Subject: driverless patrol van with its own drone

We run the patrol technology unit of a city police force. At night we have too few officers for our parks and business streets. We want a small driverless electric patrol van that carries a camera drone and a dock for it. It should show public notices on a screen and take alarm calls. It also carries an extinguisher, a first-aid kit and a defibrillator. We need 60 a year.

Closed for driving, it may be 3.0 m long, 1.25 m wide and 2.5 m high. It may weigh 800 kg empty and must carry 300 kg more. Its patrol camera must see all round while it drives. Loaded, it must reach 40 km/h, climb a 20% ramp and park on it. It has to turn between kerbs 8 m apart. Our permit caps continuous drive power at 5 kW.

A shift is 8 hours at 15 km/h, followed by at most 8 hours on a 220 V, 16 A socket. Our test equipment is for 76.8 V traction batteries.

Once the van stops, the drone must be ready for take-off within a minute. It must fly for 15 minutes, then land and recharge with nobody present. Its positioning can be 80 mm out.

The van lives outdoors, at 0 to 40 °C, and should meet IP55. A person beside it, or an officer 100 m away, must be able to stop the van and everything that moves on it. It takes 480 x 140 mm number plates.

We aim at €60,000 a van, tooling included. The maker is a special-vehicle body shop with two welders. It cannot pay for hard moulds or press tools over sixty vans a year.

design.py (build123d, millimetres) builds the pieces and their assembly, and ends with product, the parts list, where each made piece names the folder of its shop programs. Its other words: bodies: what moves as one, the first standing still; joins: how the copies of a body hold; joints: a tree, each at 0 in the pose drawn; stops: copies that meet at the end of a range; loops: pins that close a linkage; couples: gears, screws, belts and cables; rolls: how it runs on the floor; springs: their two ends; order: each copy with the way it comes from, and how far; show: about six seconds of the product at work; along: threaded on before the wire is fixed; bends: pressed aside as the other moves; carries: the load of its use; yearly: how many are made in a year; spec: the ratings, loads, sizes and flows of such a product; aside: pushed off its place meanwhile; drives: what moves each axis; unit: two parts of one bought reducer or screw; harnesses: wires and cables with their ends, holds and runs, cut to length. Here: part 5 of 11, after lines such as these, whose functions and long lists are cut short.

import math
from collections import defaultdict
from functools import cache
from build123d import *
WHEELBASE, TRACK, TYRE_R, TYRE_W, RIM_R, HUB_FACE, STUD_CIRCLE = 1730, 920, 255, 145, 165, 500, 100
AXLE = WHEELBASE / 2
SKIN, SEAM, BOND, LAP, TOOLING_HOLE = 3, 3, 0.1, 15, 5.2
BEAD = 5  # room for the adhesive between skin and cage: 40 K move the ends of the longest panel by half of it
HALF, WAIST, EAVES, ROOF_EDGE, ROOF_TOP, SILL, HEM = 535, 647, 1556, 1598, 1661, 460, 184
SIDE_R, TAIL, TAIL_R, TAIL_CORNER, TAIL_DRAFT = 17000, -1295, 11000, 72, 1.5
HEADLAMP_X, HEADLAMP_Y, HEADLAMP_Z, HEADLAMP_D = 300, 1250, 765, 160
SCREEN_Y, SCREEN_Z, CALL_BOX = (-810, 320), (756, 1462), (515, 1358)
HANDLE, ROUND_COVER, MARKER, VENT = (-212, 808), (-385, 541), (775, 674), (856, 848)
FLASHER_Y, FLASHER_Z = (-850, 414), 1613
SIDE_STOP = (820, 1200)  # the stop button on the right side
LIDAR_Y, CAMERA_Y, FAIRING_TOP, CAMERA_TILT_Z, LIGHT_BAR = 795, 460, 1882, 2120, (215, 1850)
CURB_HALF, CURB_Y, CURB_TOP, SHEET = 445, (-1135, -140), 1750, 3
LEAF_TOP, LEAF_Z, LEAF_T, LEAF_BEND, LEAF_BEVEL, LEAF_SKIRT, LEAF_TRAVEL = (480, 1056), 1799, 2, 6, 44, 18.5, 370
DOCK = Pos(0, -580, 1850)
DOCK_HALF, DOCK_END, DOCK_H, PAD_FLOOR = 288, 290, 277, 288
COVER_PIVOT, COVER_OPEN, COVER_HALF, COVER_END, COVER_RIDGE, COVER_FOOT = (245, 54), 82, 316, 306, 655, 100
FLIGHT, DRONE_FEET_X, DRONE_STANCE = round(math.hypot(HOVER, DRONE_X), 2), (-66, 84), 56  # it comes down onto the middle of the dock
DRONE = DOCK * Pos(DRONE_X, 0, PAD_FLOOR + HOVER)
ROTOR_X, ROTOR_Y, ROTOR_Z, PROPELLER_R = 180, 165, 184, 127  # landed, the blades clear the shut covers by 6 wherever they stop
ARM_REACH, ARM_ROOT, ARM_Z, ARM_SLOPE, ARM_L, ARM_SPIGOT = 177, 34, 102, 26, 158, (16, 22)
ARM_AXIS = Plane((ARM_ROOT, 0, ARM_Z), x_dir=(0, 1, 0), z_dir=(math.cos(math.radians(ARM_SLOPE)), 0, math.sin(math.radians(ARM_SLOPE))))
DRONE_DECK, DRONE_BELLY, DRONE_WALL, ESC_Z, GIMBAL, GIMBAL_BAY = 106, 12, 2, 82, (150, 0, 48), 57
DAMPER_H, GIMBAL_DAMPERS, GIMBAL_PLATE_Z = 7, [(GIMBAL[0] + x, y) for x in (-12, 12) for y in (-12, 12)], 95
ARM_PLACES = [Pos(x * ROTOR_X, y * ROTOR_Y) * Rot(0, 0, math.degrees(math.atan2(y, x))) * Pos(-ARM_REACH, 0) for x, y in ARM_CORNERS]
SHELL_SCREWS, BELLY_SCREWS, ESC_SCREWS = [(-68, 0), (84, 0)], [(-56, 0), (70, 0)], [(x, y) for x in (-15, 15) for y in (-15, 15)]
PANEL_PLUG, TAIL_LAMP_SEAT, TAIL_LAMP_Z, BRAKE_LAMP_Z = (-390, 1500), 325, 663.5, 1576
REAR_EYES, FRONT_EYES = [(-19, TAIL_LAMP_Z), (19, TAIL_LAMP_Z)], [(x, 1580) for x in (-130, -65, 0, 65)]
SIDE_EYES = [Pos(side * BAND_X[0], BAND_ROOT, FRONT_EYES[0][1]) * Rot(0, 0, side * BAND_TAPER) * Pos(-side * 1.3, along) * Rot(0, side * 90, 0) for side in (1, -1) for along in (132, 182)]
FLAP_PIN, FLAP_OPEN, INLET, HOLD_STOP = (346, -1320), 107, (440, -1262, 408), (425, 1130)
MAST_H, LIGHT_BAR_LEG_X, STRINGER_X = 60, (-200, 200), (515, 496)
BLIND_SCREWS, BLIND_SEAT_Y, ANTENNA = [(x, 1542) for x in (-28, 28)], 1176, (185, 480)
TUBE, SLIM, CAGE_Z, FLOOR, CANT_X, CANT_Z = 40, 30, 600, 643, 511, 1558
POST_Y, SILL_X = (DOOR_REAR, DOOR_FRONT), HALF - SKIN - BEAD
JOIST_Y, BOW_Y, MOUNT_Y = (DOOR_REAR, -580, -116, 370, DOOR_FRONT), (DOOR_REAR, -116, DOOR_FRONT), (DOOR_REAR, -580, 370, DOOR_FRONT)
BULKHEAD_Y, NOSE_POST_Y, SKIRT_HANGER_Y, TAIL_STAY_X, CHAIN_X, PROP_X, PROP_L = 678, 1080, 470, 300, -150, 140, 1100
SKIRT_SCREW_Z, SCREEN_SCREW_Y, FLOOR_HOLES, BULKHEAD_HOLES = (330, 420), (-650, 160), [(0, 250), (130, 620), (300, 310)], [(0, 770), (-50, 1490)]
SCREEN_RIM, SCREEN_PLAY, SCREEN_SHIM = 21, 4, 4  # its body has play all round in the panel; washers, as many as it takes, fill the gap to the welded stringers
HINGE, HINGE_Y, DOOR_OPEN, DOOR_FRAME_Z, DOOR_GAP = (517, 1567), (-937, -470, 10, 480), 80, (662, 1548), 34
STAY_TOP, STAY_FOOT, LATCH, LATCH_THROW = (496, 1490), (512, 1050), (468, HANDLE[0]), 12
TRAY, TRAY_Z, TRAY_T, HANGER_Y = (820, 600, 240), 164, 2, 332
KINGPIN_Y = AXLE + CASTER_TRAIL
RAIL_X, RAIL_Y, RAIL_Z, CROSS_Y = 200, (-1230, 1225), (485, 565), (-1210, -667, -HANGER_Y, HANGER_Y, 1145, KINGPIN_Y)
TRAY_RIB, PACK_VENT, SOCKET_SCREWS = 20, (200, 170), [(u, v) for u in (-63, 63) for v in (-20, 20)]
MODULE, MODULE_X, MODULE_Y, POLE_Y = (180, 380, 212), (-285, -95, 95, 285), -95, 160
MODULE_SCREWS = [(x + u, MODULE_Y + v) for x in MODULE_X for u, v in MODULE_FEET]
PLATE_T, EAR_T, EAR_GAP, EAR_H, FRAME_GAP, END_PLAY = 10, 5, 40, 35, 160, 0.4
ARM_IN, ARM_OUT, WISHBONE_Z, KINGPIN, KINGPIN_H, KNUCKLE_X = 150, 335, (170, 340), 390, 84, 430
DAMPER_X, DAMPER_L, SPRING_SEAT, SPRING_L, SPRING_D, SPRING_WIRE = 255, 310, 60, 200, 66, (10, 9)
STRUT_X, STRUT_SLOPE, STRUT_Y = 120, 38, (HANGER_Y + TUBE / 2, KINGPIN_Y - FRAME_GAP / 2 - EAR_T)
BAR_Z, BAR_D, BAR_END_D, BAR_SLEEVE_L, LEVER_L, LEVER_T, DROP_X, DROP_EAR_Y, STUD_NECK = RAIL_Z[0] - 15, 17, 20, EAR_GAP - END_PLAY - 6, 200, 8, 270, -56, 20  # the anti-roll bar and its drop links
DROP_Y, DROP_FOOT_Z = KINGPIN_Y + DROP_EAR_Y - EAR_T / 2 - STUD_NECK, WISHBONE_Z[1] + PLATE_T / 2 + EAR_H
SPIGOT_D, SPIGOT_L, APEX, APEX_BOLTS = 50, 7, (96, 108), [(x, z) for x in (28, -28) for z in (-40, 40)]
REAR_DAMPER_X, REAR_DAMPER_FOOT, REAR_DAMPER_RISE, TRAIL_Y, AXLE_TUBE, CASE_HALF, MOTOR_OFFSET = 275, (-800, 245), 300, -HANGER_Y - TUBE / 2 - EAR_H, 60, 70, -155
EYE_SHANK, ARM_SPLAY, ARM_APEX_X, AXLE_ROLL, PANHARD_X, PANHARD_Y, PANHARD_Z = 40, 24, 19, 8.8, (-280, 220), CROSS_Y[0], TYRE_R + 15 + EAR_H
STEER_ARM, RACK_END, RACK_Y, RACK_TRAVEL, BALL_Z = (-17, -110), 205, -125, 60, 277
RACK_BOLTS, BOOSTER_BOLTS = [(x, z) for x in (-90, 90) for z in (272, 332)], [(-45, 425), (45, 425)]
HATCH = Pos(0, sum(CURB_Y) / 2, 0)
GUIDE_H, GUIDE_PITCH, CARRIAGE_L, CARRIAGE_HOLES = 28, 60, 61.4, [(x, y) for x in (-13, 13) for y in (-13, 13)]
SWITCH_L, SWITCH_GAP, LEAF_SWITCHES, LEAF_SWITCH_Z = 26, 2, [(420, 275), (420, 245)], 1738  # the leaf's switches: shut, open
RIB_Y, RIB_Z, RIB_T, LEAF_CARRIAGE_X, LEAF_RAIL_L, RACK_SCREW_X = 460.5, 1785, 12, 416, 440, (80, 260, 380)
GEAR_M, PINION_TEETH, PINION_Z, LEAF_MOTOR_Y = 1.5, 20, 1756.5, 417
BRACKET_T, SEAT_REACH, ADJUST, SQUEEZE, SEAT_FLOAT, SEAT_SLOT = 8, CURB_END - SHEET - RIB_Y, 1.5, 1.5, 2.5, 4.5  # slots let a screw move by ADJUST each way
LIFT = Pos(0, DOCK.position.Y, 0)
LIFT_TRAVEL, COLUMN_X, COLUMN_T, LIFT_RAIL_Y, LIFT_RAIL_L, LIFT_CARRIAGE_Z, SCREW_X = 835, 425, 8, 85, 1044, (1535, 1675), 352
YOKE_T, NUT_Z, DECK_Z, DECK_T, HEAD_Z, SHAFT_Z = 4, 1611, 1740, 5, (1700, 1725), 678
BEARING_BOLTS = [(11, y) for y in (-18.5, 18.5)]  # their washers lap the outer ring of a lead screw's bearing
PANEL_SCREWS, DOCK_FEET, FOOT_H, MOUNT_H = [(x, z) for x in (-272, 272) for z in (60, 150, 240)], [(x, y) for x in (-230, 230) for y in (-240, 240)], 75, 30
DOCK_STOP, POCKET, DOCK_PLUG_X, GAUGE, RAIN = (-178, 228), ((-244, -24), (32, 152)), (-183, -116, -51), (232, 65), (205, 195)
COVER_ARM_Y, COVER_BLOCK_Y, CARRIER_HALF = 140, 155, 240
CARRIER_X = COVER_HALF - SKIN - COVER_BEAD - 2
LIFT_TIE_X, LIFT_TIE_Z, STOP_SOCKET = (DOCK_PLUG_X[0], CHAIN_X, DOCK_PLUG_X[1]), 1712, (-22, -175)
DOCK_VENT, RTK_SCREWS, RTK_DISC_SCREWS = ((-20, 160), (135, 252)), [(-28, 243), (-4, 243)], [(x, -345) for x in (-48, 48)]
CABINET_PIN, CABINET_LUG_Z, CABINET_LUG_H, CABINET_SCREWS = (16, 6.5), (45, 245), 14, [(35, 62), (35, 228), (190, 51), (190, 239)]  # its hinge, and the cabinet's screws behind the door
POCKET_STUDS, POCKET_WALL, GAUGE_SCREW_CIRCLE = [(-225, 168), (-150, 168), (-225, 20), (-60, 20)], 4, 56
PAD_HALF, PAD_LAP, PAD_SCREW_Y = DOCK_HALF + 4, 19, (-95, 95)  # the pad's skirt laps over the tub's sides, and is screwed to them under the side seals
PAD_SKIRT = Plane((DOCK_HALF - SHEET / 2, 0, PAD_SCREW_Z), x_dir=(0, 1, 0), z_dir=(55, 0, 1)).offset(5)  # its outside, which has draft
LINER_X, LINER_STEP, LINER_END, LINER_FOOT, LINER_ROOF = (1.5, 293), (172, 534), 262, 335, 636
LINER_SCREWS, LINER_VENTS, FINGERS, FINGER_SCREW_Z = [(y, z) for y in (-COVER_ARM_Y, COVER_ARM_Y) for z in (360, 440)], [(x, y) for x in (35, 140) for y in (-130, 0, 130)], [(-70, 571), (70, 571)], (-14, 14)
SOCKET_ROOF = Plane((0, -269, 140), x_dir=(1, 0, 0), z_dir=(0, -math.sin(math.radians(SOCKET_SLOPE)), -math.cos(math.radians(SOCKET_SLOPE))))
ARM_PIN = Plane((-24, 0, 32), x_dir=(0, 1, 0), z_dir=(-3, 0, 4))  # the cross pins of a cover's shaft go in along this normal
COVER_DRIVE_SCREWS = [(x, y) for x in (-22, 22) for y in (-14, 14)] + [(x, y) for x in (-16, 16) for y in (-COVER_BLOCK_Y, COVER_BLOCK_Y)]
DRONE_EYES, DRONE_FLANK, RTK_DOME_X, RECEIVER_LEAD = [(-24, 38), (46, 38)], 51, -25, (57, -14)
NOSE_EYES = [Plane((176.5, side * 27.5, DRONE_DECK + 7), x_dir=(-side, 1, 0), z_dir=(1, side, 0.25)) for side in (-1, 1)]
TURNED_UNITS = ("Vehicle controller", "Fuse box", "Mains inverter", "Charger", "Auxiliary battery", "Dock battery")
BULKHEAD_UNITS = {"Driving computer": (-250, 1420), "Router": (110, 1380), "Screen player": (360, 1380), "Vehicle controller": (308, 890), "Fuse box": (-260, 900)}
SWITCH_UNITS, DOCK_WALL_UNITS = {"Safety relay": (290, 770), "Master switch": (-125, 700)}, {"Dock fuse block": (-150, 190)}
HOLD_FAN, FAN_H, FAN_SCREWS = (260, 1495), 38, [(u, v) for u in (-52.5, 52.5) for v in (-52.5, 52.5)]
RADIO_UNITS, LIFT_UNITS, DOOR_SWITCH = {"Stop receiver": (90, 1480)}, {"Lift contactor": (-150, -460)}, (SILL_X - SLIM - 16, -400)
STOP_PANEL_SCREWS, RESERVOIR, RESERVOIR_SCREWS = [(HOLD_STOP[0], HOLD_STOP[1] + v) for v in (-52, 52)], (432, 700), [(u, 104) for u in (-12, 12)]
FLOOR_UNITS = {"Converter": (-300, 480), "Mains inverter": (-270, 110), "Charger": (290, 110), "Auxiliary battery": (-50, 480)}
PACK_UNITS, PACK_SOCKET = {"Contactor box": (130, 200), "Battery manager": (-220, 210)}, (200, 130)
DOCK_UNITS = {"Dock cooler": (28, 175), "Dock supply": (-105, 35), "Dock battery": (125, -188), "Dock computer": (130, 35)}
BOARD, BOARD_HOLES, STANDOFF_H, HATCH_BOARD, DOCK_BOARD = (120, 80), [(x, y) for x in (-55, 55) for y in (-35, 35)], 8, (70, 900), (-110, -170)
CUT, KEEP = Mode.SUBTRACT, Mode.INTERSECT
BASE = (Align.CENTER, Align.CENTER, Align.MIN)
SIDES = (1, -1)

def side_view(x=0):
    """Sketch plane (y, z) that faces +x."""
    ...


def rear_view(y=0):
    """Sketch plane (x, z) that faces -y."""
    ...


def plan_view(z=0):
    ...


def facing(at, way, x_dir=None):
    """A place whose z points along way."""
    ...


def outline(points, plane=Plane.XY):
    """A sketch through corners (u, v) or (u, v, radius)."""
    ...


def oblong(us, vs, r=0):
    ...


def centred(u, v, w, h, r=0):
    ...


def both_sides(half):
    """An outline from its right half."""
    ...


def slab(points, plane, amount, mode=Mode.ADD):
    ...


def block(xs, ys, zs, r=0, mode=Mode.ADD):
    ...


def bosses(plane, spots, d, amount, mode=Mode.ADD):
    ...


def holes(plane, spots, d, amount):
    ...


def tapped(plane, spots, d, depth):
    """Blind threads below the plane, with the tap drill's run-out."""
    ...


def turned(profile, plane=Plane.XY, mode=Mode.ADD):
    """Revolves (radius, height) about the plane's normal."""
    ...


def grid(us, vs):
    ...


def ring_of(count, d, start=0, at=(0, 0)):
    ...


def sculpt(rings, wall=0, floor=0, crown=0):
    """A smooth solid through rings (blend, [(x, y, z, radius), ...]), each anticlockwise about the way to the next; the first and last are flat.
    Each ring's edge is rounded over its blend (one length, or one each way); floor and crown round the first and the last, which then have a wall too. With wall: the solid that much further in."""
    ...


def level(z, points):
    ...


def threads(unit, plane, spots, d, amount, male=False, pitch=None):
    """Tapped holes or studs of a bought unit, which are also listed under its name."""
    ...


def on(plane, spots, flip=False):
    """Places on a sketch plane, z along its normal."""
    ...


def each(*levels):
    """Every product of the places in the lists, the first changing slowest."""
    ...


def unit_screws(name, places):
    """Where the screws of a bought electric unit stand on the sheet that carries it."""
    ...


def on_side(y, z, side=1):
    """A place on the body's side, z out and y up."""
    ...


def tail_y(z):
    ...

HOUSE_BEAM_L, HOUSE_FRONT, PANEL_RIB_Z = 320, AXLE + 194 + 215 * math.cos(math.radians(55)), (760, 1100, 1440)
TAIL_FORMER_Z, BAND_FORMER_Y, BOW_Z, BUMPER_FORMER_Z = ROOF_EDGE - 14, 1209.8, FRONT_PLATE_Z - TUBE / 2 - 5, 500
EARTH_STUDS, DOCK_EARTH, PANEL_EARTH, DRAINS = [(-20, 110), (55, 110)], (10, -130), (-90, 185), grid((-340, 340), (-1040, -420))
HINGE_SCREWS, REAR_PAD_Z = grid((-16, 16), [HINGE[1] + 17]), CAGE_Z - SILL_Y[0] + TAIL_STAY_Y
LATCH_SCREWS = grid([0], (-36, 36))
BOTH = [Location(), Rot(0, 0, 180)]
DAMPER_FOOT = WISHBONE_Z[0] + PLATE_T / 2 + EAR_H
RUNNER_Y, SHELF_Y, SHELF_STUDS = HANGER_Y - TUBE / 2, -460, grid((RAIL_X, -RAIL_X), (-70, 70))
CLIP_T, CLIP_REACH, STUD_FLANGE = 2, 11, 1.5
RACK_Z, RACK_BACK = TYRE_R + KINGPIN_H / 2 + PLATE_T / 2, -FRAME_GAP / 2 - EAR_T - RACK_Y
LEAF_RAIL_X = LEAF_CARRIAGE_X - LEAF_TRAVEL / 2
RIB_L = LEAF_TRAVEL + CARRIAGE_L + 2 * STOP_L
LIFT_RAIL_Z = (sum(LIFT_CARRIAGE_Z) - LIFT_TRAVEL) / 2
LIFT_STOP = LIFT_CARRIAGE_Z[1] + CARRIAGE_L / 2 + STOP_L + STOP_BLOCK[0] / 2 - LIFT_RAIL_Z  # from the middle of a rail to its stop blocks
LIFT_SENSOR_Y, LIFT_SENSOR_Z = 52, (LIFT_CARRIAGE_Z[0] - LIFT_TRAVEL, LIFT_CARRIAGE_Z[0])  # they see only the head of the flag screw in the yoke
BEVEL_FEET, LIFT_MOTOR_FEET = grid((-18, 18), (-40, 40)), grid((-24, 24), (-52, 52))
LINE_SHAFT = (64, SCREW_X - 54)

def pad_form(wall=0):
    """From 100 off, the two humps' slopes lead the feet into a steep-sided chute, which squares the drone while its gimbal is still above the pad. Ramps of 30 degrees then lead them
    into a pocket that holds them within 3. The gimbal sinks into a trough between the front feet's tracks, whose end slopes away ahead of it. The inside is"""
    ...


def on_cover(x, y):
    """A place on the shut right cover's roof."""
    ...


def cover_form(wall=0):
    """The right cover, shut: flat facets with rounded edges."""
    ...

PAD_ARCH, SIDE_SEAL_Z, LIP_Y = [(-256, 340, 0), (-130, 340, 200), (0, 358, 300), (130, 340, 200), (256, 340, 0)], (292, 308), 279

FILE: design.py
@cache
def make_cover_lip():
    """Inside a shut cover, in one run: behind the carrier, round the pad's corners, and over both pad seals to the middle, where it meets the other cover's."""
    ridge, arch, end, (low, high) = PAD_ARCH[2][1] + 3, PAD_ARCH[3][1] + 6, PAD_ARCH[4][0] - 2, SIDE_SEAL_Z
    with BuildPart() as seal:
        slab([(-1, ridge), (20, ridge), (PAD_ARCH[3][0], arch, 200), (end, arch), (end, low), (COVER_HALF, low), (COVER_HALF, high), (end + 14, high),
              (end + 14, arch + 12), (210, arch + 12), (184, 386), (48, 396), (18, 462), (-1, 462)], rear_view(330), 330 - CARRIER_HALF)
        add(cover_form(SKIN + BOND), mode=KEEP)
        block((-10, end), (0, LIP_Y), (0, 500), mode=CUT)
        block((end, COVER_HALF), (0, LIP_Y - 12), (high, 500), mode=CUT)
        slab([(LIP_Y + 10, arch), (330, arch), (330, 376), (313, 376)], side_view(-10), 205, CUT)
        block((CARRIER_X + 2, COVER_HALF - SKIN - BOND), (0, CARRIER_HALF), SIDE_SEAL_Z)
        add(pad_form(SQUEEZE), mode=CUT)
        mirror(about=Plane.XZ)
    return seal.part


@cache
def make_cover_carrier():
    with BuildPart() as plate:
        slab(oblong((-CARRIER_HALF, CARRIER_HALF), (130, 486), 20), side_view(CARRIER_X), 2)
        for y, z in grid((-195, -60, 60, 195), (220, 390)):
            slab(centred(y, z, 50 if abs(y) > 100 else 90, 140, 15), side_view(300), 20, CUT)
    return plate.part


@cache
def make_cover_arm():
    """About the cover's shaft."""
    back, inner = CARRIER_X - COVER_PIVOT[0], LINER_X[1] - COVER_PIVOT[0]
    with BuildPart() as arm:
        slab([(-26, 4, 14), (-6, -26, 14), (back, 34, 10), (back, 400), (inner, 400), (inner, 52, 8), (10, 22)], rear_view(4), 8)
        tapped(Plane((inner, 0, -COVER_PIVOT[1]), (0, -1, 0), (-1, 0, 0)), [(0, z) for y, z in LINER_SCREWS if y > 0], 3, 8)
        bosses(rear_view(4), [(0, 0)], 36, 8)
        holes(rear_view(4), [(0, 0)], 15, 8)
        holes(ARM_PIN, [(0, 0)], 4, -80)
    return arm.part


@cache
def make_cover_shaft():
    with BuildPart() as shaft:
        bosses(rear_view(COVER_BLOCK_Y + 12), [(0, 0)], 15, 2 * COVER_BLOCK_Y + 24)
        chamfer(shaft.edges().filter_by(GeomType.CIRCLE), 0.3)
        holes(ARM_PIN, [(y, 0) for y in (-COVER_ARM_Y, 30, COVER_ARM_Y)], 4, -80)
    return shaft.part


@cache
def make_cover_bearing_block():
    """About the cover's shaft."""
    foot = SHEET - COVER_PIVOT[1]
    with BuildPart() as bearing:
        slab([(-26, foot), (26, foot), (20, 20, 18), (-20, 20, 18)], rear_view(8), 16)
        holes(rear_view(8), [(0, 0)], 20, 16)
        tapped(Plane((0, 0, foot), (1, 0, 0), (0, 0, -1)), [(-16, 0), (16, 0)], 5, 12)
    return bearing.part


def flanged_bush(bore, d, flange, length):
    with BuildPart() as bush:
        turned([(bore / 2, -2.9), (flange / 2, -2.9), (flange / 2, 0), (d / 2, 0), (d / 2, length - 0.6), (d / 2 - 0.6, length), (bore / 2, length)])
    return bush.part


@cache
def make_cover_bush():
    return flanged_bush(15.1, 20.06, 26, 16)


@cache
def make_cover_motor():
    """Worm gear motor with a hollow output, about the cover's shaft."""
    foot = SHEET - COVER_PIVOT[1]
    with BuildPart() as motor:
        slab([(-35, foot), (35, foot), (35, 55, 12), (-35, 55, 12)], rear_view(22), 44)
        bosses(side_view(-35), [(0, 28)], 44, -105)
        block((-22, 22), (-38, -22), (14, 48), 3)  # its two cam switches
        holes(rear_view(22), [(0, 0)], 25.06, 44)
        holes(rear_view(8), [(0, 0)], 46, 16)
        threads("cover motor", plan_view(foot), COVER_DRIVE_SCREWS[:4], 5, 12)
    return motor.part


@cache
def make_cover_motor_output():
    with BuildPart() as output:
        bosses(rear_view(37), [(0, 0)], 25, 59)
        bosses(rear_view(7.9), [(0, 0)], 44, 15.8)  # worm wheel
        holes(rear_view(37), [(0, 0)], 15.02, 59)
        holes(ARM_PIN, [(30, 0)], 4, -80)
    return output.part


def make_wind_gauge():
    with BuildPart() as gauge:
        turned([(0, 0), (42, 0), (40, 6), (22, 12, 6), (19, 30), (19, 96), (12, 104), (3, 104), (3, 84), (0, 84)])
        threads("wind gauge", Plane.XY, ring_of(3, GAUGE_SCREW_CIRCLE, 180), 3, 7)
    return gauge.part


def make_wind_cups():
    with BuildPart() as cups:
        turned([(0, 84.1), (2.96, 84.1), (2.96, 104.5), (12, 104.5), (12, 124, 6), (0, 126)])
        for turn in (0, 120, 240):
            cup = Plane((46, 0, 114), (1, 0, 0), (0, 1, 0)).location
            turned([(0, 20), (16, 12, 12), (19, -4), (17, -4), (14.5, 11, 11), (0, 18)], Plane(Rot(0, 0, turn) * cup))
            bosses(Plane(Rot(0, 0, turn) * side_view(8).location), [(0, 114)], 6, 21)
    return cups.part


def make_rain_gauge():
    with BuildPart() as gauge:
        turned([(0, 0), (68, 0), (66, 12, 3), (46, 13), (44, 18, 3), (0, 22)])
        holes(plan_view(9), ring_of(6, 112), 8, 6)
        bosses(plan_view(9), ring_of(6, 112), 5.5, 2.5)  # screw heads
        threads("rain gauge", Plane.XY, ring_of(3, GAUGE_SCREW_CIRCLE, 180), 3, 7)
    return gauge.part


# Drone: x is its nose. Shells and arms are sintered nylon at this number

HULL_ROWS = [(0, 0, -75, 93, DRONE_STANCE, 0.5, 8), (5, 13, -78, 96, 54.5, 1, 12), (6, 28, -83, 96, DRONE_FLANK + 0.5, 0.5, 16), (7, 48, -85, 96, DRONE_FLANK + 0.5, 0.5, 18),
             (9, 68, -80, 97, 45, 2, 20), (6, 84, -80, 116, 44, 3, 22), (4, 95, -80, 178, 42, 1, 22), (0, DRONE_DECK, -80, 187, 42, 1, 22)]  # blend, z, tail, nose, half width, waist, corner


def drone_plan(z, tail, nose, half, waist, r):
    """A section of the hull or the top shell: drawn in at the waist, and narrower where the nose reaches over the gimbal."""
    right = [(tail, -half, r), (-32, waist - half, 500), (50, waist - half, 500), (nose, max(nose - 100, 0) / 20 - half, r)]
    return level(z, right + [(x, -y, radius) for x, y, radius in right[::-1]])


@cache
def drone_room():
    rows = [(0, DRONE_BELLY + DRONE_WALL, *HULL_ROWS[1][2:]), *HULL_ROWS[2:5], (0, DRONE_DECK + 1, *HULL_ROWS[-1][2:])]
    return sculpt([(blend, drone_plan(z, tail + DRONE_WALL, 90, half - DRONE_WALL - 0.3, waist, r - 1)) for blend, z, tail, _, half, waist, r in rows])


@cache
def shell_form(wall=0):
    rows = [(0, DRONE_DECK, -80, 187, 42, 1, 22), (5, DRONE_DECK + 12, -77, 185, 40, 1, 22), (0, DRONE_DECK + 24, -58, 146, 26, 0.5, 15)]  # as HULL_ROWS
    return sculpt([(blend, drone_plan(*row)) for blend, *row in rows], wall, crown=9)


def arm_form(rows):
    """Rounded sections along an arm's axis: distance from its root, half width, over and under the axis, corner."""
    return sculpt([(10, [(*ARM_AXIS.from_local_coords((u, v, t)), r) for u, v, r in oblong((-half, half), (-under, over), radius)]) for t, half, over, under, radius in rows])


ARM_SECTION, ARM_WAIST, ARM_TIP, ARM_CHANNEL = (0, 11, 12, 13, 8.5), (60, 9.5, 10.5, 12, 7.5), (ARM_L, 8.5, 8, 11, 7), 11


def make_drone_frame():
    """One flowing hull: its flanks run down into four blade feet and up into the arms' shoulders, and its nose arches over the gimbal."""
    (rear, front), bay = DRONE_FEET_X, Plane((GIMBAL[0], 0, 0))
    shoulder = arm_form([(-66, 22, 22, 28, 19), (-30, 15, 13, 20, 12), ARM_SECTION])
    with BuildPart() as frame:
        add(sculpt([(blend, drone_plan(*row)) for blend, *row in HULL_ROWS]))
        for at in ARM_PLACES:
            add(at * shoulder)
        slab([(-80.3, -42.3), (100, -42.3), (100, 42.3), (-80.3, 42.3)], plan_view(DRONE_DECK), 30, CUT)
        slab([(rear + 17, -1), (front - 17, -1), (front - 27, DRONE_BELLY, 6), (rear + 27, DRONE_BELLY, 6)], rear_view(70), 140, CUT)
        slab(both_sides([(DRONE_STANCE - 8, -1), (DRONE_STANCE - 14, DRONE_BELLY, 6)]), side_view(-100), 220, CUT)
        turned([(0, -1), (GIMBAL_BAY, -1), (GIMBAL_BAY, DRONE_DECK - DRONE_WALL, 34), (0, DRONE_DECK - DRONE_WALL)], bay, CUT)
        add(drone_room(), mode=CUT)
        for z, tail, half in ((32, -82, 44), (70.3, -79.2, 41)):  # the battery slides in between these decks
            block((-40, 40), (-35, 35), (z, z + 2))
            block((tail, -10), (-half, half), (z, z + 2), 19)
        block((-10, 30), (-DRONE_FLANK + 1, DRONE_FLANK - 1), (32, 34))
        block((-10, 30), (-42, 42), (70.3, 72.3))
        block((37, 40), (-35, 35), (32, 72))
        block((37, 40), (-10, 10), (49, 61), mode=CUT)  # for its plug
        for at in ARM_PLACES:
            socket = Plane(at * ARM_AXIS.location)
            holes(socket, [(0, 0)], ARM_SPIGOT[0] + 0.2, -ARM_SPIGOT[1] - 1)
            holes(socket, [(0, 0)], ARM_CHANNEL, -48)
        for x, y in SHELL_SCREWS:
            block((x - 11 if x < 0 else x - 4, x + 4 if x < 0 else x + 7), (-4, 4), (DRONE_DECK - 14, DRONE_DECK))
        holes(plan_view(DRONE_DECK), SHELL_SCREWS, 2.3, -11)
        bosses(plan_view(72), ESC_SCREWS, 7, ESC_Z - 72)
        holes(plan_view(ESC_Z), ESC_SCREWS, 2.3, -9.5)
        holes(plan_view(DRONE_DECK), GIMBAL_DAMPERS, 4.5, -DRONE_WALL)
        holes(plan_view(DRONE_DECK), [GIMBAL[:2]], 14, -DRONE_WALL)  # for the gimbal's plug
        block((-48, 62), (-26, 26), (10, 16), 6, CUT)  # belly opening
        bosses(plan_view(13), BELLY_SCREWS, 8, 10)
        holes(plan_view(DRONE_BELLY), BELLY_SCREWS, 2.3, 9.5)
        block((-100, -70), (-32.3, 32.3), (34, 70.3), mode=CUT)
        for x in (-12, 8, 28):  # air slots
            slab(centred(x, DRONE_DECK - 7, 17, 3, 1), rear_view(44), 88, CUT)
        for side in SIDES:
            slab([(-18, 50), (48, 52), (48, 57), (-18, 53)], rear_view(side * 49 + 7), 14, CUT)
            holes(rear_view(side * DRONE_FLANK + 6), DRONE_EYES, 10, 12)
            slab(centred(66, 49, 28, 13, 5), rear_view(side * (DRONE_FLANK - 1.5)), -side * 3)  # port cover
    return frame.part


def make_drone_top_shell():
    """The humped back, with the satellite dome and the hood that holds the two forward eyes."""
    dome = Plane((RTK_DOME_X, 0, DRONE_DECK))
    with BuildPart() as shell:
        add(shell_form())
        turned([(0, 16), (24, 16), (21, 53, 7), (0, 53)], dome)
        for eye in NOSE_EYES:
            bosses(eye, [(0, 0)], 12.6, -3)
        add(shell_form(DRONE_WALL), mode=CUT)
        turned([(0, 14), (22, 14), (19, 51, 5), (0, 51)], dome, CUT)
        for eye in NOSE_EYES:
            holes(eye.offset(5), [(0, 0)], 10, -11)
        with BuildPart():
            bosses(plan_view(DRONE_DECK), SHELL_SCREWS, 9.5, 30)
            add(shell_form(0.8), mode=KEEP)
        holes(plan_view(DRONE_DECK), SHELL_SCREWS, 3.2, 30)
        holes(plan_view(DRONE_DECK + 2), SHELL_SCREWS, 6.5, 30)
    return shell.part


def make_drone_belly_cover():
    with BuildPart() as cover:
        block((-62, 76), (-30, 30), (10, 12), 8)
        for x in range(-36, 25, 12):
            block((x - 2, x + 2), (-20, 20), (10, 12), 1.5, CUT)
        holes(plan_view(10), [(45, -12), (45, 12)], 9, 2)  # downward sensors
        holes(plan_view(10), BELLY_SCREWS, 3.2, 2)
        holes(plan_view(10), [RECEIVER_LEAD], 7, 2)
    return cover.part


def make_charge_receiver():
    """A flat coil round the belly's air slots, 9 over the dock's coil when the drone has landed."""
    with BuildPart() as coil:
        block((-51, 65), (-30, 30), (6, 10), 8)
        block((-41, 51), (-21, 21), (6, 10), 4, CUT)
    return coil.part


@cache
def make_drone_arm():
    """It carries on the shoulder's section, and is bonded into it by a spigot."""
    with BuildPart() as arm:
        for t, half, over, under, radius in (ARM_SECTION, ARM_WAIST, ARM_TIP):
            with BuildSketch(ARM_AXIS.offset(t)), Locations((0, (over - under) / 2)):
                RectangleRounded(2 * half, over + under, radius)
        loft(ruled=True)
        block((0, 250), (-20, 20), (ROTOR_Z - 0.5, 250), mode=CUT)
        bosses(ARM_AXIS, [(0, 0)], ARM_SPIGOT[0], -ARM_SPIGOT[1])
        turned([(0, -24), (8, -24, 8), (16, -14, 10), (16, 0), (0, 0)], Plane((ARM_REACH, 0, ROTOR_Z)))
        slab([(90, ARM_Z + 36), (106, ARM_Z + 44), (101, ARM_Z + 60, 2), (94, ARM_Z + 60, 2)], rear_view(2), 4)  # aerial fin
        turned([(0, 0), (7, 0), (7, 6.5, 3), (0, 7.5)], Plane((ARM_REACH + 8, 0, ROTOR_Z - 14), z_dir=(1, 0, -0.7)))  # the navigation light's blister; its lamp is left out
        holes(ARM_AXIS.offset(-ARM_SPIGOT[1]), [(0, 0)], ARM_CHANNEL, ARM_SPIGOT[1] + ARM_L - 22)
        holes(plan_view(ROTOR_Z), [(ARM_REACH - 26, 0)], 8, -25)  # the motor's leads go in here
        holes(plan_view(ROTOR_Z), grid([ARM_REACH], (-8, 8)), 3.4, -30)
        holes(plan_view(ROTOR_Z - 4), grid([ARM_REACH], (-8, 8)), 6.2, -30)
    return arm.part


@cache
def make_rotor_stator():
    with BuildPart() as stator:
        turned([(2.03, 0), (14, 0), (14, 5), (11.5, 5), (11.5, 21), (2.03, 21)])
        threads("rotor stator", Plane.XY, [(0, -8), (0, 8)], 3, 5)
    return stator.part


@cache
def make_rotor_bell():
    with BuildPart() as bell:
        turned([(0, 1), (2, 1), (2, 21.1), (12, 21.1), (12, 6), (15, 6), (15, 25, 2), (0, 25)])
        threads("rotor bell", plan_view(25), [(0, 0)], 5, 13, male=True)
    return bell.part


@cache
def make_propeller(hand):
    """hand 1 lifts when it turns anticlockwise seen from above."""
    stations = [(6, 9, 12), (40, 26, 20), (90, 20, 12), (PROPELLER_R, 8, 8)]  # radius, chord, pitch angle
    with BuildPart() as propeller:
        for turn in (0, 180):
            loft([outline([(-c / 2, 0), (0, -0.7), (c / 2, 0), (hand * c / 6, 1.3)], Plane(Rot(0, 0, turn) * Pos(r, 0, 3) * Rot(hand * a, 0, 0) * Plane.YZ.location)) for r, c, a in stations], ruled=True)
        Cylinder(9, 6, align=BASE)
        Hole(2.55)
    return propeller.part


def make_drone_battery():
    with BuildPart() as battery:
        block((-98, 37), (-32, 32), (34, 70), 5)
        block((-100, -86.5), (-36, 36), (48, 70), 4)  # its release catches
    return battery.part


def make_speed_controller():
    with BuildPart() as board:
        block((-21, 21), (-21, 21), (0, 1.6), 3)
        for x, y in grid((-6, 6), (-8, 0, 8)):
            block((x - 3, x + 3), (y - 2.5, y + 2.5), (1.6, 2.8))
        holes(Plane.XY, ESC_SCREWS, 3.2, 2)
    return board.part


def make_flight_controller():
    """Main board with its heat sink, which hangs in the air from the belly slots."""
    with BuildPart() as board:
        block((-44, 38), (-23, 23), (26, 32), 3)
        block((30, 38), (-9, 9), (19, 26))  # the forward eyes' socket
        for y in range(-20, 21, 5):
            block((-40, 28), (y - 0.6, y + 0.6), (16, 26))
    return board.part


def make_drone_antenna():
    with BuildPart() as antenna:
        bosses(Plane.XY, [(0, 0)], 28, -24)
    return antenna.part


@cache
def make_drone_eye():
    with BuildPart() as eye:
        turned([(0, -5), (4.9, -5), (4.9, 1), (3, 2.5, 2), (0, 2.8)])
    return eye.part


@cache
def make_gimbal_damper():
    """A rubber ball whose two heads are pulled through the hull's nose and the gimbal's plate."""
    half = DAMPER_H / 2
    with BuildPart() as damper:
        upper = [(4.6, 0), (4.6, half - 1.5, 1.4), (3, half), (2.25, half), (2.25, half + 2), (3, half + 2), (2, half + 3.5), (0, half + 3.5)]
        turned([(r, -z, *rest) for r, z, *rest in upper[:0:-1]] + upper[1:])
    return damper.part


def make_gimbal_mount():
    """The plate that hangs on the dampers, with the yaw motor."""
    with BuildPart() as mount:
        slab(centred(*GIMBAL[:2], 35, 35, 6), plan_view(GIMBAL_PLATE_Z), 2)
        bosses(plan_view(GIMBAL_PLATE_Z), [GIMBAL[:2]], 20, 5)
        holes(plan_view(GIMBAL_PLATE_Z), GIMBAL_DAMPERS, 4.5, 2)
        holes(plan_view(GIMBAL_PLATE_Z), [GIMBAL[:2]], 6, 4)
    return mount.part


def make_gimbal_yaw_arm():
    """This and the next two: about the camera's middle. It curves down behind the camera to the roll motor."""
    top = GIMBAL_PLATE_Z - 2 - GIMBAL[2]
    with BuildPart() as arm:
        slab([(0, top), (-51, top, 30), (-51, 0), (-44, 0), (-44, top - 5, 26), (0, top - 5)], rear_view(10), 20)
        fillet([e for e in arm.edges() if abs(e.center().Y) > 9 and e.center().Z > 1 and e.center().X < -1], 2)
        turned([(0, top - 5), (11, top - 5), (11, top + 1.9), (2.96, top + 1.9), (2.96, top + 5.9), (0, top + 5.9)])
        turned([(0, -53), (14, -53, 5), (14, -43), (0, -43)], side_view())
        holes(side_view(-50), [(0, 0)], 6, 8)
    return arm.part


def make_gimbal_yoke():
    with BuildPart() as yoke:
        slab([(0, -34), (0, -28.6), (-37.5, -28.6, 20), (-37.5, 28.6, 20), (0, 28.6), (0, 34), (-42.9, 34, 25), (-42.9, -34, 25)], plan_view(-10), 20)
        fillet([e for e in yoke.edges() if abs(e.center().Z) > 9 and e.center().X < -1], 1.5)
        for side in SIDES:
            turned([(0, 28.1), (15, 28.1), (14.5, 35.5, 3), (9, 35.5), (8, 37, 1), (0, 37)], Plane(facing((0, 0, 0), (0, side, 0))))
        holes(rear_view(34), [(0, 0)], 6, 68)
        bosses(side_view(-49.9), [(0, 0)], 5.92, 8)
    return yoke.part


def make_gimbal_camera():
    """A rounded pod that narrows to the window over its four lenses."""
    rows = [(0, -30, 34, 36, 15), (6, -16, 56, 58, 21), (7, 17, 56, 58, 21), (0, 35, 42, 42, 15)]  # blend, x, width, height, corner
    with BuildPart() as camera:
        add(sculpt([(blend, [(x, *p) for p in centred(0, 0, wide, high, r)]) for blend, x, wide, high, r in rows], floor=5, crown=3))
        bosses(rear_view(33.9), [(0, 0)], 5.92, 67.8)
        slab(centred(0, 0, 32, 32, 10), side_view(34), 2, CUT)
        holes(side_view(33), [(-7, 6), (7, 7), (7, -7), (-7, -8)], 11, 2)
    return camera.part


# Places

ALONG_Y, UPRIGHT, OVER = Rot(0, 0, 90), Rot(0, -90, 0), Rot(180, 0, 0)
ENDS = [Location(), OVER]
UP, DOWN, RIGHT, LEFT, FRONT, REAR = (0, 0, 1), (0, 0, -1), (1, 0, 0), (-1, 0, 0), (0, 1, 0), (0, -1, 0)


def lifted(places, z, over=False):
    return each(places, Pos(0, 0, z) * Rot(180 * over, 0, 0))


def ears(pivots, feet):
    """A pair of ears at each pivot, their feet toward the way given."""
    return [Plane(at.position, Plane(at).z_dir.cross(Vector(foot)), Plane(at).z_dir).offset(side * (EAR_GAP + EAR_T) / 2).location for at, foot in zip(pivots, feet) for side in SIDES]


def eyes(dampers, z):
    return each(dampers, facing((0, 0, z), FRONT))


def unit_screw_places(plane, places):
    return on(plane.offset(4), [spot for name in places for spot in unit_screws(name, places)])


CORNERS = each(Pos(0, KINGPIN_Y, 0), BOTH)
STRUTS = [facing((side * STRUT_X, sum(STRUT_Y) / 2, WISHBONE_Z[0] + (STRUT_Y[1] - STRUT_Y[0]) / 2 * math.tan(math.radians(STRUT_SLOPE))), LEFT, REAR) * Rot(0, 0, STRUT_SLOPE) for side in SIDES]
INNER_PIVOTS, OUTER_PIVOTS = (each(CORNERS, [facing((x, 0, z), FRONT) for z in WISHBONE_Z]) for x in (ARM_IN, ARM_OUT))
KINGPINS = each(CORNERS, Pos(KINGPIN, 0, TYRE_R))
LINK_EYES = [facing((0, TRAIL_Y, TYRE_R), REAR, UP), facing((PANHARD_X[0], PANHARD_Y, PANHARD_Z), RIGHT, UP), facing((PANHARD_X[1], PANHARD_Y, PANHARD_Z), LEFT, DOWN)]  # the arms' apex, and the Panhard rod at axle and frame
FRONT_DAMPERS = each(CORNERS, Pos(DAMPER_X, 0, DAMPER_FOOT))
REAR_DAMPERS = [Pos(side * REAR_DAMPER_X, *REAR_DAMPER_FOOT) * Rot(-math.degrees(math.acos(REAR_DAMPER_RISE / DAMPER_L)), 0, -90 * side) for side in SIDES]
RACK = Pos(0, KINGPIN_Y + RACK_Y, RACK_Z)
BALLS = [[Vector(side * RACK_END, KINGPIN_Y + RACK_Y, BALL_Z), Vector(side * (KINGPIN + STEER_ARM[0]), KINGPIN_Y + STEER_ARM[1], BALL_Z)] for side in SIDES]
BALL_SOCKETS = [Plane(a, b - a, UP).location for pair in BALLS for a, b in (pair, pair[::-1])]
REAR_AXLE = Pos(0, -AXLE, TYRE_R)
BAR = Pos(0, DROP_Y - LEVER_L, BAR_Z)
BAR_SIDES = each(BAR, [Rot(0, turn, 0) for turn in (0, 180)])
BAR_BEARINGS = each(BAR_SIDES, facing((RAIL_X + BAR_SLEEVE_L / 2, 0, 0), LEFT))
DROP_LINKS = [Pos(side * DROP_X, DROP_Y, DROP_FOOT_Z) for side in SIDES]
DROP_STUDS = each(DROP_LINKS, facing((0, 0, 0), FRONT, LEFT)) + [facing((side * DROP_X, DROP_Y, BAR_Z), (-side, 0, 0)) for side in SIDES]  # in the wishbones' ears, then in the levers
APEX_FACE = Pos(0, TRAIL_Y - EYE_SHANK, TYRE_R)
APEX_SEATS = each(APEX_FACE, on(rear_view(), APEX_BOLTS, True))
TRACTION = REAR_AXLE * facing((CASE_HALF, MOTOR_OFFSET, 0), RIGHT)
BOOSTER = facing((0, KINGPIN_Y + FRAME_GAP / 2 + EAR_T, BOOSTER_BOLTS[0][1]), FRONT, LEFT)
PACK_FLOOR, POLE_Z = plan_view(TRAY_Z + TRAY_T), TRAY_Z + TRAY_T + MODULE[2] + 5
PACK_PLUG = facing((TRAY[0] / 2, PACK_SOCKET[0], TRAY_Z + PACK_SOCKET[1]), RIGHT)
VENT_SEAT = facing((-TRAY[0] / 2, PACK_VENT[0], TRAY_Z + PACK_VENT[1]), LEFT)
POLES = on(plan_view(POLE_Z + SHEET), grid(MODULE_X, (MODULE_Y - POLE_Y, MODULE_Y + POLE_Y)))  # on the busbars, and on the cables' lugs at the two ends
BUSBARS = [facing(((a + b) / 2, MODULE_Y, POLE_Z), UP, (b - a, -2 * POLE_Y, 0)) for a, b in zip(MODULE_X, MODULE_X[1:])]
CURRENT_SENSOR = Pos(MODULE_X[0] - 55, 15, POLE_Z - 5)
BODY_MOUNTS = on(plan_view(), grid((-RAIL_X, RAIL_X), MOUNT_Y))

SCREEN_SEATS = [Pos(-x, y, z + side * SCREEN_RIM) * turn for x, z, side, turn in zip(STRINGER_X, SCREEN_Z, SIDES, ENDS[::-1]) for y in SCREEN_SCREW_Y]
PROP_Y = (BOW_Y[1] + 10, BOW_Y[1] + 10 + PROP_L)
PROPS = [Pos(side * PROP_X, sum(PROP_Y) / 2, 0) * ALONG_Y for side in SIDES]
PROP_TOP = plan_view(ROOF_TOP - SKIN - BEAD)
*PANEL_RIBS, EAVES_SEAT = [Pos(0, tail_y(z), z) * Rot(-math.degrees(math.asin((z - WAIST) / TAIL_R)), 0, 0) * facing((0, SKIN + BEAD, 0), REAR) for z in (*PANEL_RIB_Z, TAIL_FORMER_Z + 10.5)]
SKIRT_BRACKETS = each(BOTH, [Pos(SILL_X, side * (SKIRT_HANGER_Y - TUBE / 2), sum(SKIRT_SCREW_Z) / 2) * turn for side, turn in ((1, Rot(0, 0, 180)), (-1, Rot(0, 180, 0)))])
BULKHEAD = rear_view(BULKHEAD_Y)
FILLER = BULKHEAD.location * Pos(*RESERVOIR)
BOARDS = [BULKHEAD.location * Pos(*HATCH_BOARD, STANDOFF_H), DOCK * Pos(*DOCK_BOARD, SHEET + STANDOFF_H)]
HINGES = [Pos(HINGE[0], y, HINGE[1]) for y in HINGE_Y]
GAS_SPRINGS = [Pos(STAY_TOP[0], y + side * (TUBE + DOOR_GAP) / 2, STAY_TOP[1]) * Rot(0, math.degrees(math.atan2(STAY_FOOT[0] - STAY_TOP[0], STAY_FOOT[1] - STAY_TOP[1])), 90 - 90 * side) for y, side in zip(POST_Y, SIDES)]
TAIL_LAMPS = [Pos(0, 0, TAIL_LAMP_Z) * Rot(0, turn, 0) for turn in (0, 180)]
HEADLAMPS = on(rear_view(HEADLAMP_Y), grid((HEADLAMP_X, -HEADLAMP_X), [HEADLAMP_Z]), True)
FLASHERS = [facing((side * 507.7, y, FLASHER_Z), (side * 8, 0, 1)) for side in SIDES for y in FLASHER_Y] + [facing((0, -1257.2, FLASHER_Z), (0, -7, 1))]
SURROUND_CAMERAS = on(rear_view(TAIL), REAR_EYES) + on(rear_view(1217), FRONT_EYES, True) + SIDE_EYES
DRONE_CAMERAS = each(DRONE, on(rear_view(-DRONE_FLANK), DRONE_EYES) + on(rear_view(DRONE_FLANK), DRONE_EYES, True) + [eye.location for eye in NOSE_EYES])
MARKERS = [facing((side * (HALF + BOND), *MARKER), (side, 0, 0)) for side in SIDES]
LIDAR, MAST, BEACON = Pos(0, LIDAR_Y, FAIRING_TOP), Pos(0, CAMERA_Y, FAIRING_TOP), Pos(0, *LIGHT_BAR)
PLATE_LAMPS = [facing((side * 120, -1302, 471.9), DOWN) * Rot(-28.8, 0, 0) for side in SIDES]  # on the slanted roof of the number plate's recess
ANTENNAS = each(Pos(0, ANTENNA[1], ROOF_TOP), BOTH, Pos(ANTENNA[0], 0, 0))
LEG_SCREWS = on(plan_view(), grid(LIGHT_BAR_LEG_X, (LIGHT_BAR[0] - 20, LIGHT_BAR[0] + 20)))
HATCH_SIDES = each(HATCH, BOTH)
LEAVES = each(HATCH_SIDES, Pos(LEAF_TRAVEL, 0, 0))
LEAF_RAILS = each(LEAVES, on(plan_view(RIB_Z), grid([LEAF_RAIL_X], (RIB_Y, -RIB_Y)), True))
LEAF_STOPS = each(LEAF_RAILS, BOTH, facing((-RIB_L / 2, 0, 0), RIGHT))
LEAF_SENSORS = each(HATCH_SIDES, on(plan_view(LEAF_SWITCH_Z), LEAF_SWITCHES, True))
LEAF_SEATS = each(HATCH_SIDES, [Pos(LEAF_CARRIAGE_X, side * RIB_Y, RIB_Z - GUIDE_H) * turn for side, turn in zip(SIDES, BOTH)])
LEAF_MOTORS = each(HATCH_SIDES, Pos(LEAF_CARRIAGE_X, LEAF_MOTOR_Y, PINION_Z))
COLUMNS = each(LIFT, BOTH)
LIFT_RAILS = each(COLUMNS, [facing((COLUMN_X, side * LIFT_RAIL_Y, LIFT_RAIL_Z), LEFT, UP) for side in SIDES])
LIFT_STOPS = each(LIFT_RAILS, BOTH, Pos(-LIFT_STOP, 0, 0))
LIFT_FLAG = COLUMNS[1] * facing((COLUMN_X - GUIDE_H, LIFT_SENSOR_Y, LIFT_SENSOR_Z[1]), RIGHT)
LIFT_CARRIAGES = each(LIFT_RAILS, [Pos(z - LIFT_RAIL_Z, 0, 0) for z in LIFT_CARRIAGE_Z])
LEAD_SCREWS = each(COLUMNS, Pos(SCREW_X, 0, 0))
BEARING_WASHERS = each(LEAD_SCREWS, on(plan_view(HEAD_Z[1]), BEARING_BOLTS))
LINE_COUPLINGS = each(COLUMNS, [Pos(x, 0, SHAFT_Z) * UPRIGHT for x in (LINE_SHAFT[0] - 2, LINE_SHAFT[1] + 2)])
COUPLINGS = LINE_COUPLINGS + lifted(LEAD_SCREWS, SHAFT_Z + 52)
DOCK_FLOOR, DOCK_FACE = Plane(DOCK * Pos(0, 0, SHEET)), Plane(DOCK * rear_view(-DOCK_END).location)
DOCK_WALL, FAN = Plane(DOCK * side_view(SHEET - DOCK_HALF).location), Plane(BULKHEAD.location * Pos(*HOLD_FAN))
EARTHS = on(plan_view(FLOOR), EARTH_STUDS) + on(DOCK_FLOOR, [DOCK_EARTH]) + on(DOCK_FACE.offset(-SHEET), [PANEL_EARTH], True)
DOCK_MOUNTS = on(Plane(DOCK), DOCK_FEET)
DOCK_SOCKETS = each(DOCK, on(SOCKET_ROOF, grid(DOCK_PLUG_X, [0])) + on(Plane.XY, [STOP_SOCKET], True))
COVER_DRIVES = each(DOCK, BOTH, Pos(COVER_PIVOT[0], 0, COVER_PIVOT[1]))
COVER_SHAFTS = each(COVER_DRIVES, Rot(0, COVER_OPEN, 0))
COVERS = each(COVER_SHAFTS, Pos(-COVER_PIVOT[0], 0, -COVER_PIVOT[1]))
WIND_GAUGE, RAIN_GAUGE = (COVERS[0] * on_cover(*at) for at in (GAUGE, RAIN))
FINGER_FEET = each(COVERS, [facing((LINER_STEP[0] - SKIN, y, z), LEFT, REAR) for y, z in FINGERS])
CABINET_PINS = each(DOCK, [Pos(CABINET_PIN[0], -DOCK_END - CABINET_PIN[1], z) for z in CABINET_LUG_Z])
ARM_WAYS = [Plane(at * ARM_AXIS.location).z_dir for at in ARM_PLACES]
STOP_BUTTONS = [DOCK_FACE.location * Pos(*DOCK_STOP), BULKHEAD.location * Pos(*HOLD_STOP, SHEET), on_side(*SIDE_STOP)]
ROTORS = each(DRONE, ARM_PLACES, Pos(ARM_REACH, 0, ROTOR_Z))
UNIT_AT = {name: plane.location * Pos(*spot) * BOTH[name in TURNED_UNITS] for plane, places in ((BULKHEAD, BULKHEAD_UNITS | SWITCH_UNITS | RADIO_UNITS), (DOCK_WALL, DOCK_WALL_UNITS), (plan_view(FLOOR), FLOOR_UNITS | LIFT_UNITS), (PACK_FLOOR, PACK_UNITS), (DOCK_FLOOR, DOCK_UNITS)) for name, spot in places.items()}
UNIT_AT["Motor controller"] = Pos(0, SHELF_Y, RAIL_Z[0] - STUD_FLANGE)
FIXINGS = {  # M5 screws that go into rivet nuts, and the thickness that they clamp
    "controller": (unit_screw_places(plan_view(RAIL_Z[0] - STUD_FLANGE), {"Motor controller": (0, SHELF_Y)}), 4),
    "skirt": (each(SKIRT_BRACKETS, on(rear_view(3), [(TUBE / 2, z - sum(SKIRT_SCREW_Z) / 2) for z in SKIRT_SCREW_Z], True)), 3),
    "hinge": (on(side_view(CANT_X + 3), [(y + u, z) for y in HINGE_Y for u, z in HINGE_SCREWS]), 3),
    "latch": (on(Plane((*LATCH, FLOOR + 3)), LATCH_SCREWS), 3),
    "unit": (unit_screw_places(BULKHEAD, BULKHEAD_UNITS) + unit_screw_places(plan_view(FLOOR), FLOOR_UNITS), 4),
    "lift drive": (each(LIFT, on(plan_view(FLOOR + 6), LIFT_MOTOR_FEET)) + each(LEAD_SCREWS, on(plan_view(FLOOR + 6), BEVEL_FEET)), 6),
    "dock unit": (unit_screw_places(DOCK_FLOOR, DOCK_UNITS), 4),
    "dock panel": (each(DOCK, BOTH, on(rear_view(-DOCK_END), PANEL_SCREWS)), SHEET),
    "pad": (each(DOCK, BOTH, on(PAD_SKIRT, grid(PAD_SCREW_Y, [0]))), SKIN),
    "aerial": (on(DOCK_FACE.offset(8), RTK_SCREWS), 8),
    "switch": (unit_screw_places(BULKHEAD, SWITCH_UNITS), 4),
    "dock fuses": (unit_screw_places(DOCK_WALL, DOCK_WALL_UNITS), 4),
    "receiver and reservoir": (unit_screw_places(BULKHEAD, RADIO_UNITS) + on(Plane(FILLER).offset(4), RESERVOIR_SCREWS), 4),
    "stop panel": (on(BULKHEAD.offset(SHEET), STOP_PANEL_SCREWS), SHEET),
    "lift guard": (unit_screw_places(plan_view(FLOOR), LIFT_UNITS) + on(Plane((*DOOR_SWITCH, FLOOR + 4)), LATCH_SCREWS), 4),
    "pack unit": (unit_screw_places(PACK_FLOOR, PACK_UNITS), 4),
    "module": (on(PACK_FLOOR.offset(4), MODULE_SCREWS), 4),
}


# Cable ties

def tie_row(copy, normal, way, bundle, frame=Location(), **spots):
    """Ties on one face of a copy: the face's normal, the way the bundle runs, its diameter, and where each stands."""
    return {name: (copy, frame * facing(at, normal, way), bundle) for name, at in spots.items()}


TRUNK_Z, MOUNT_HIGH = 1130, 5
MOUNTS = {  # on self-adhesive mounts
    **tie_row("Bulkhead-1", REAR, RIGHT, 34, **{f"t{k}": (x, BULKHEAD_Y, TRUNK_Z) for k, x in enumerate((-360, -245, -135, 35))}),
    **tie_row("Bulkhead-1", REAR, RIGHT, 25, t4=(165, BULKHEAD_Y, TRUNK_Z)), **tie_row("Bulkhead-1", REAR, RIGHT, 18, t5=(275, BULKHEAD_Y, TRUNK_Z)), **tie_row("Bulkhead-1", REAR, UP, 9, down=(-50, BULKHEAD_Y, 960)),
    **tie_row("Bulkhead-1", REAR, UP, 20, up=(-50, BULKHEAD_Y, 1290), drop=(130, BULKHEAD_Y, 780), left_up=(-445, BULKHEAD_Y, 1300), left_down=(-445, BULKHEAD_Y, 950)),
    **tie_row("Bulkhead-1", FRONT, RIGHT, 9, halt=(150, BULKHEAD_Y + SHEET, 1400)), **tie_row("Bulkhead-1", FRONT, RIGHT, 7, **{f"n{k}": (x, BULKHEAD_Y + SHEET, 720) for k, x in enumerate((170, 370, -170, -370))}),
    **tie_row("Wheel house-1", UP, FRONT, 6, right_house=(400, 960, CAGE_Z)), **tie_row("Wheel house-3", UP, FRONT, 6, left_house=(-400, 960, CAGE_Z)),
    **tie_row("Floor-1", UP, FRONT, 16, **{f"f{k}": (-475, y, FLOOR) for k, y in enumerate((480, 240, 0, -220, -470, -730, -980))}),
    **tie_row("Floor-1", UP, RIGHT, 11, **{f"x{k}": (x, -330, FLOOR) for k, x in enumerate((-370, -100, 140, 380))}, **{f"r{k}": (x, -1110, FLOOR) for k, x in enumerate((-400, -90, 240))}),
    **tie_row("Floor-1", UP, RIGHT, 12, hv_left=(-150, 300, FLOOR), hv_right=(125, 302, FLOOR)),
    **tie_row("Floor-1", UP, FRONT, 7, **{f"m{k}": (-250, y, FLOOR) for k, y in enumerate((-140, -500, -660, -1000))}),
    **tie_row("Left cant rail-1", DOWN, FRONT, 17, **{f"c{k}": (-484, y, CANT_Z) for k, y in enumerate((520, 250, -20, -230, -395, -750, -940))}),
    **tie_row("Right cant rail-1", UP, FRONT, 4, **{f"e{k}": (483, y, ROOF_EDGE) for k, y in enumerate((10, 330, -250, -500, -760))}),
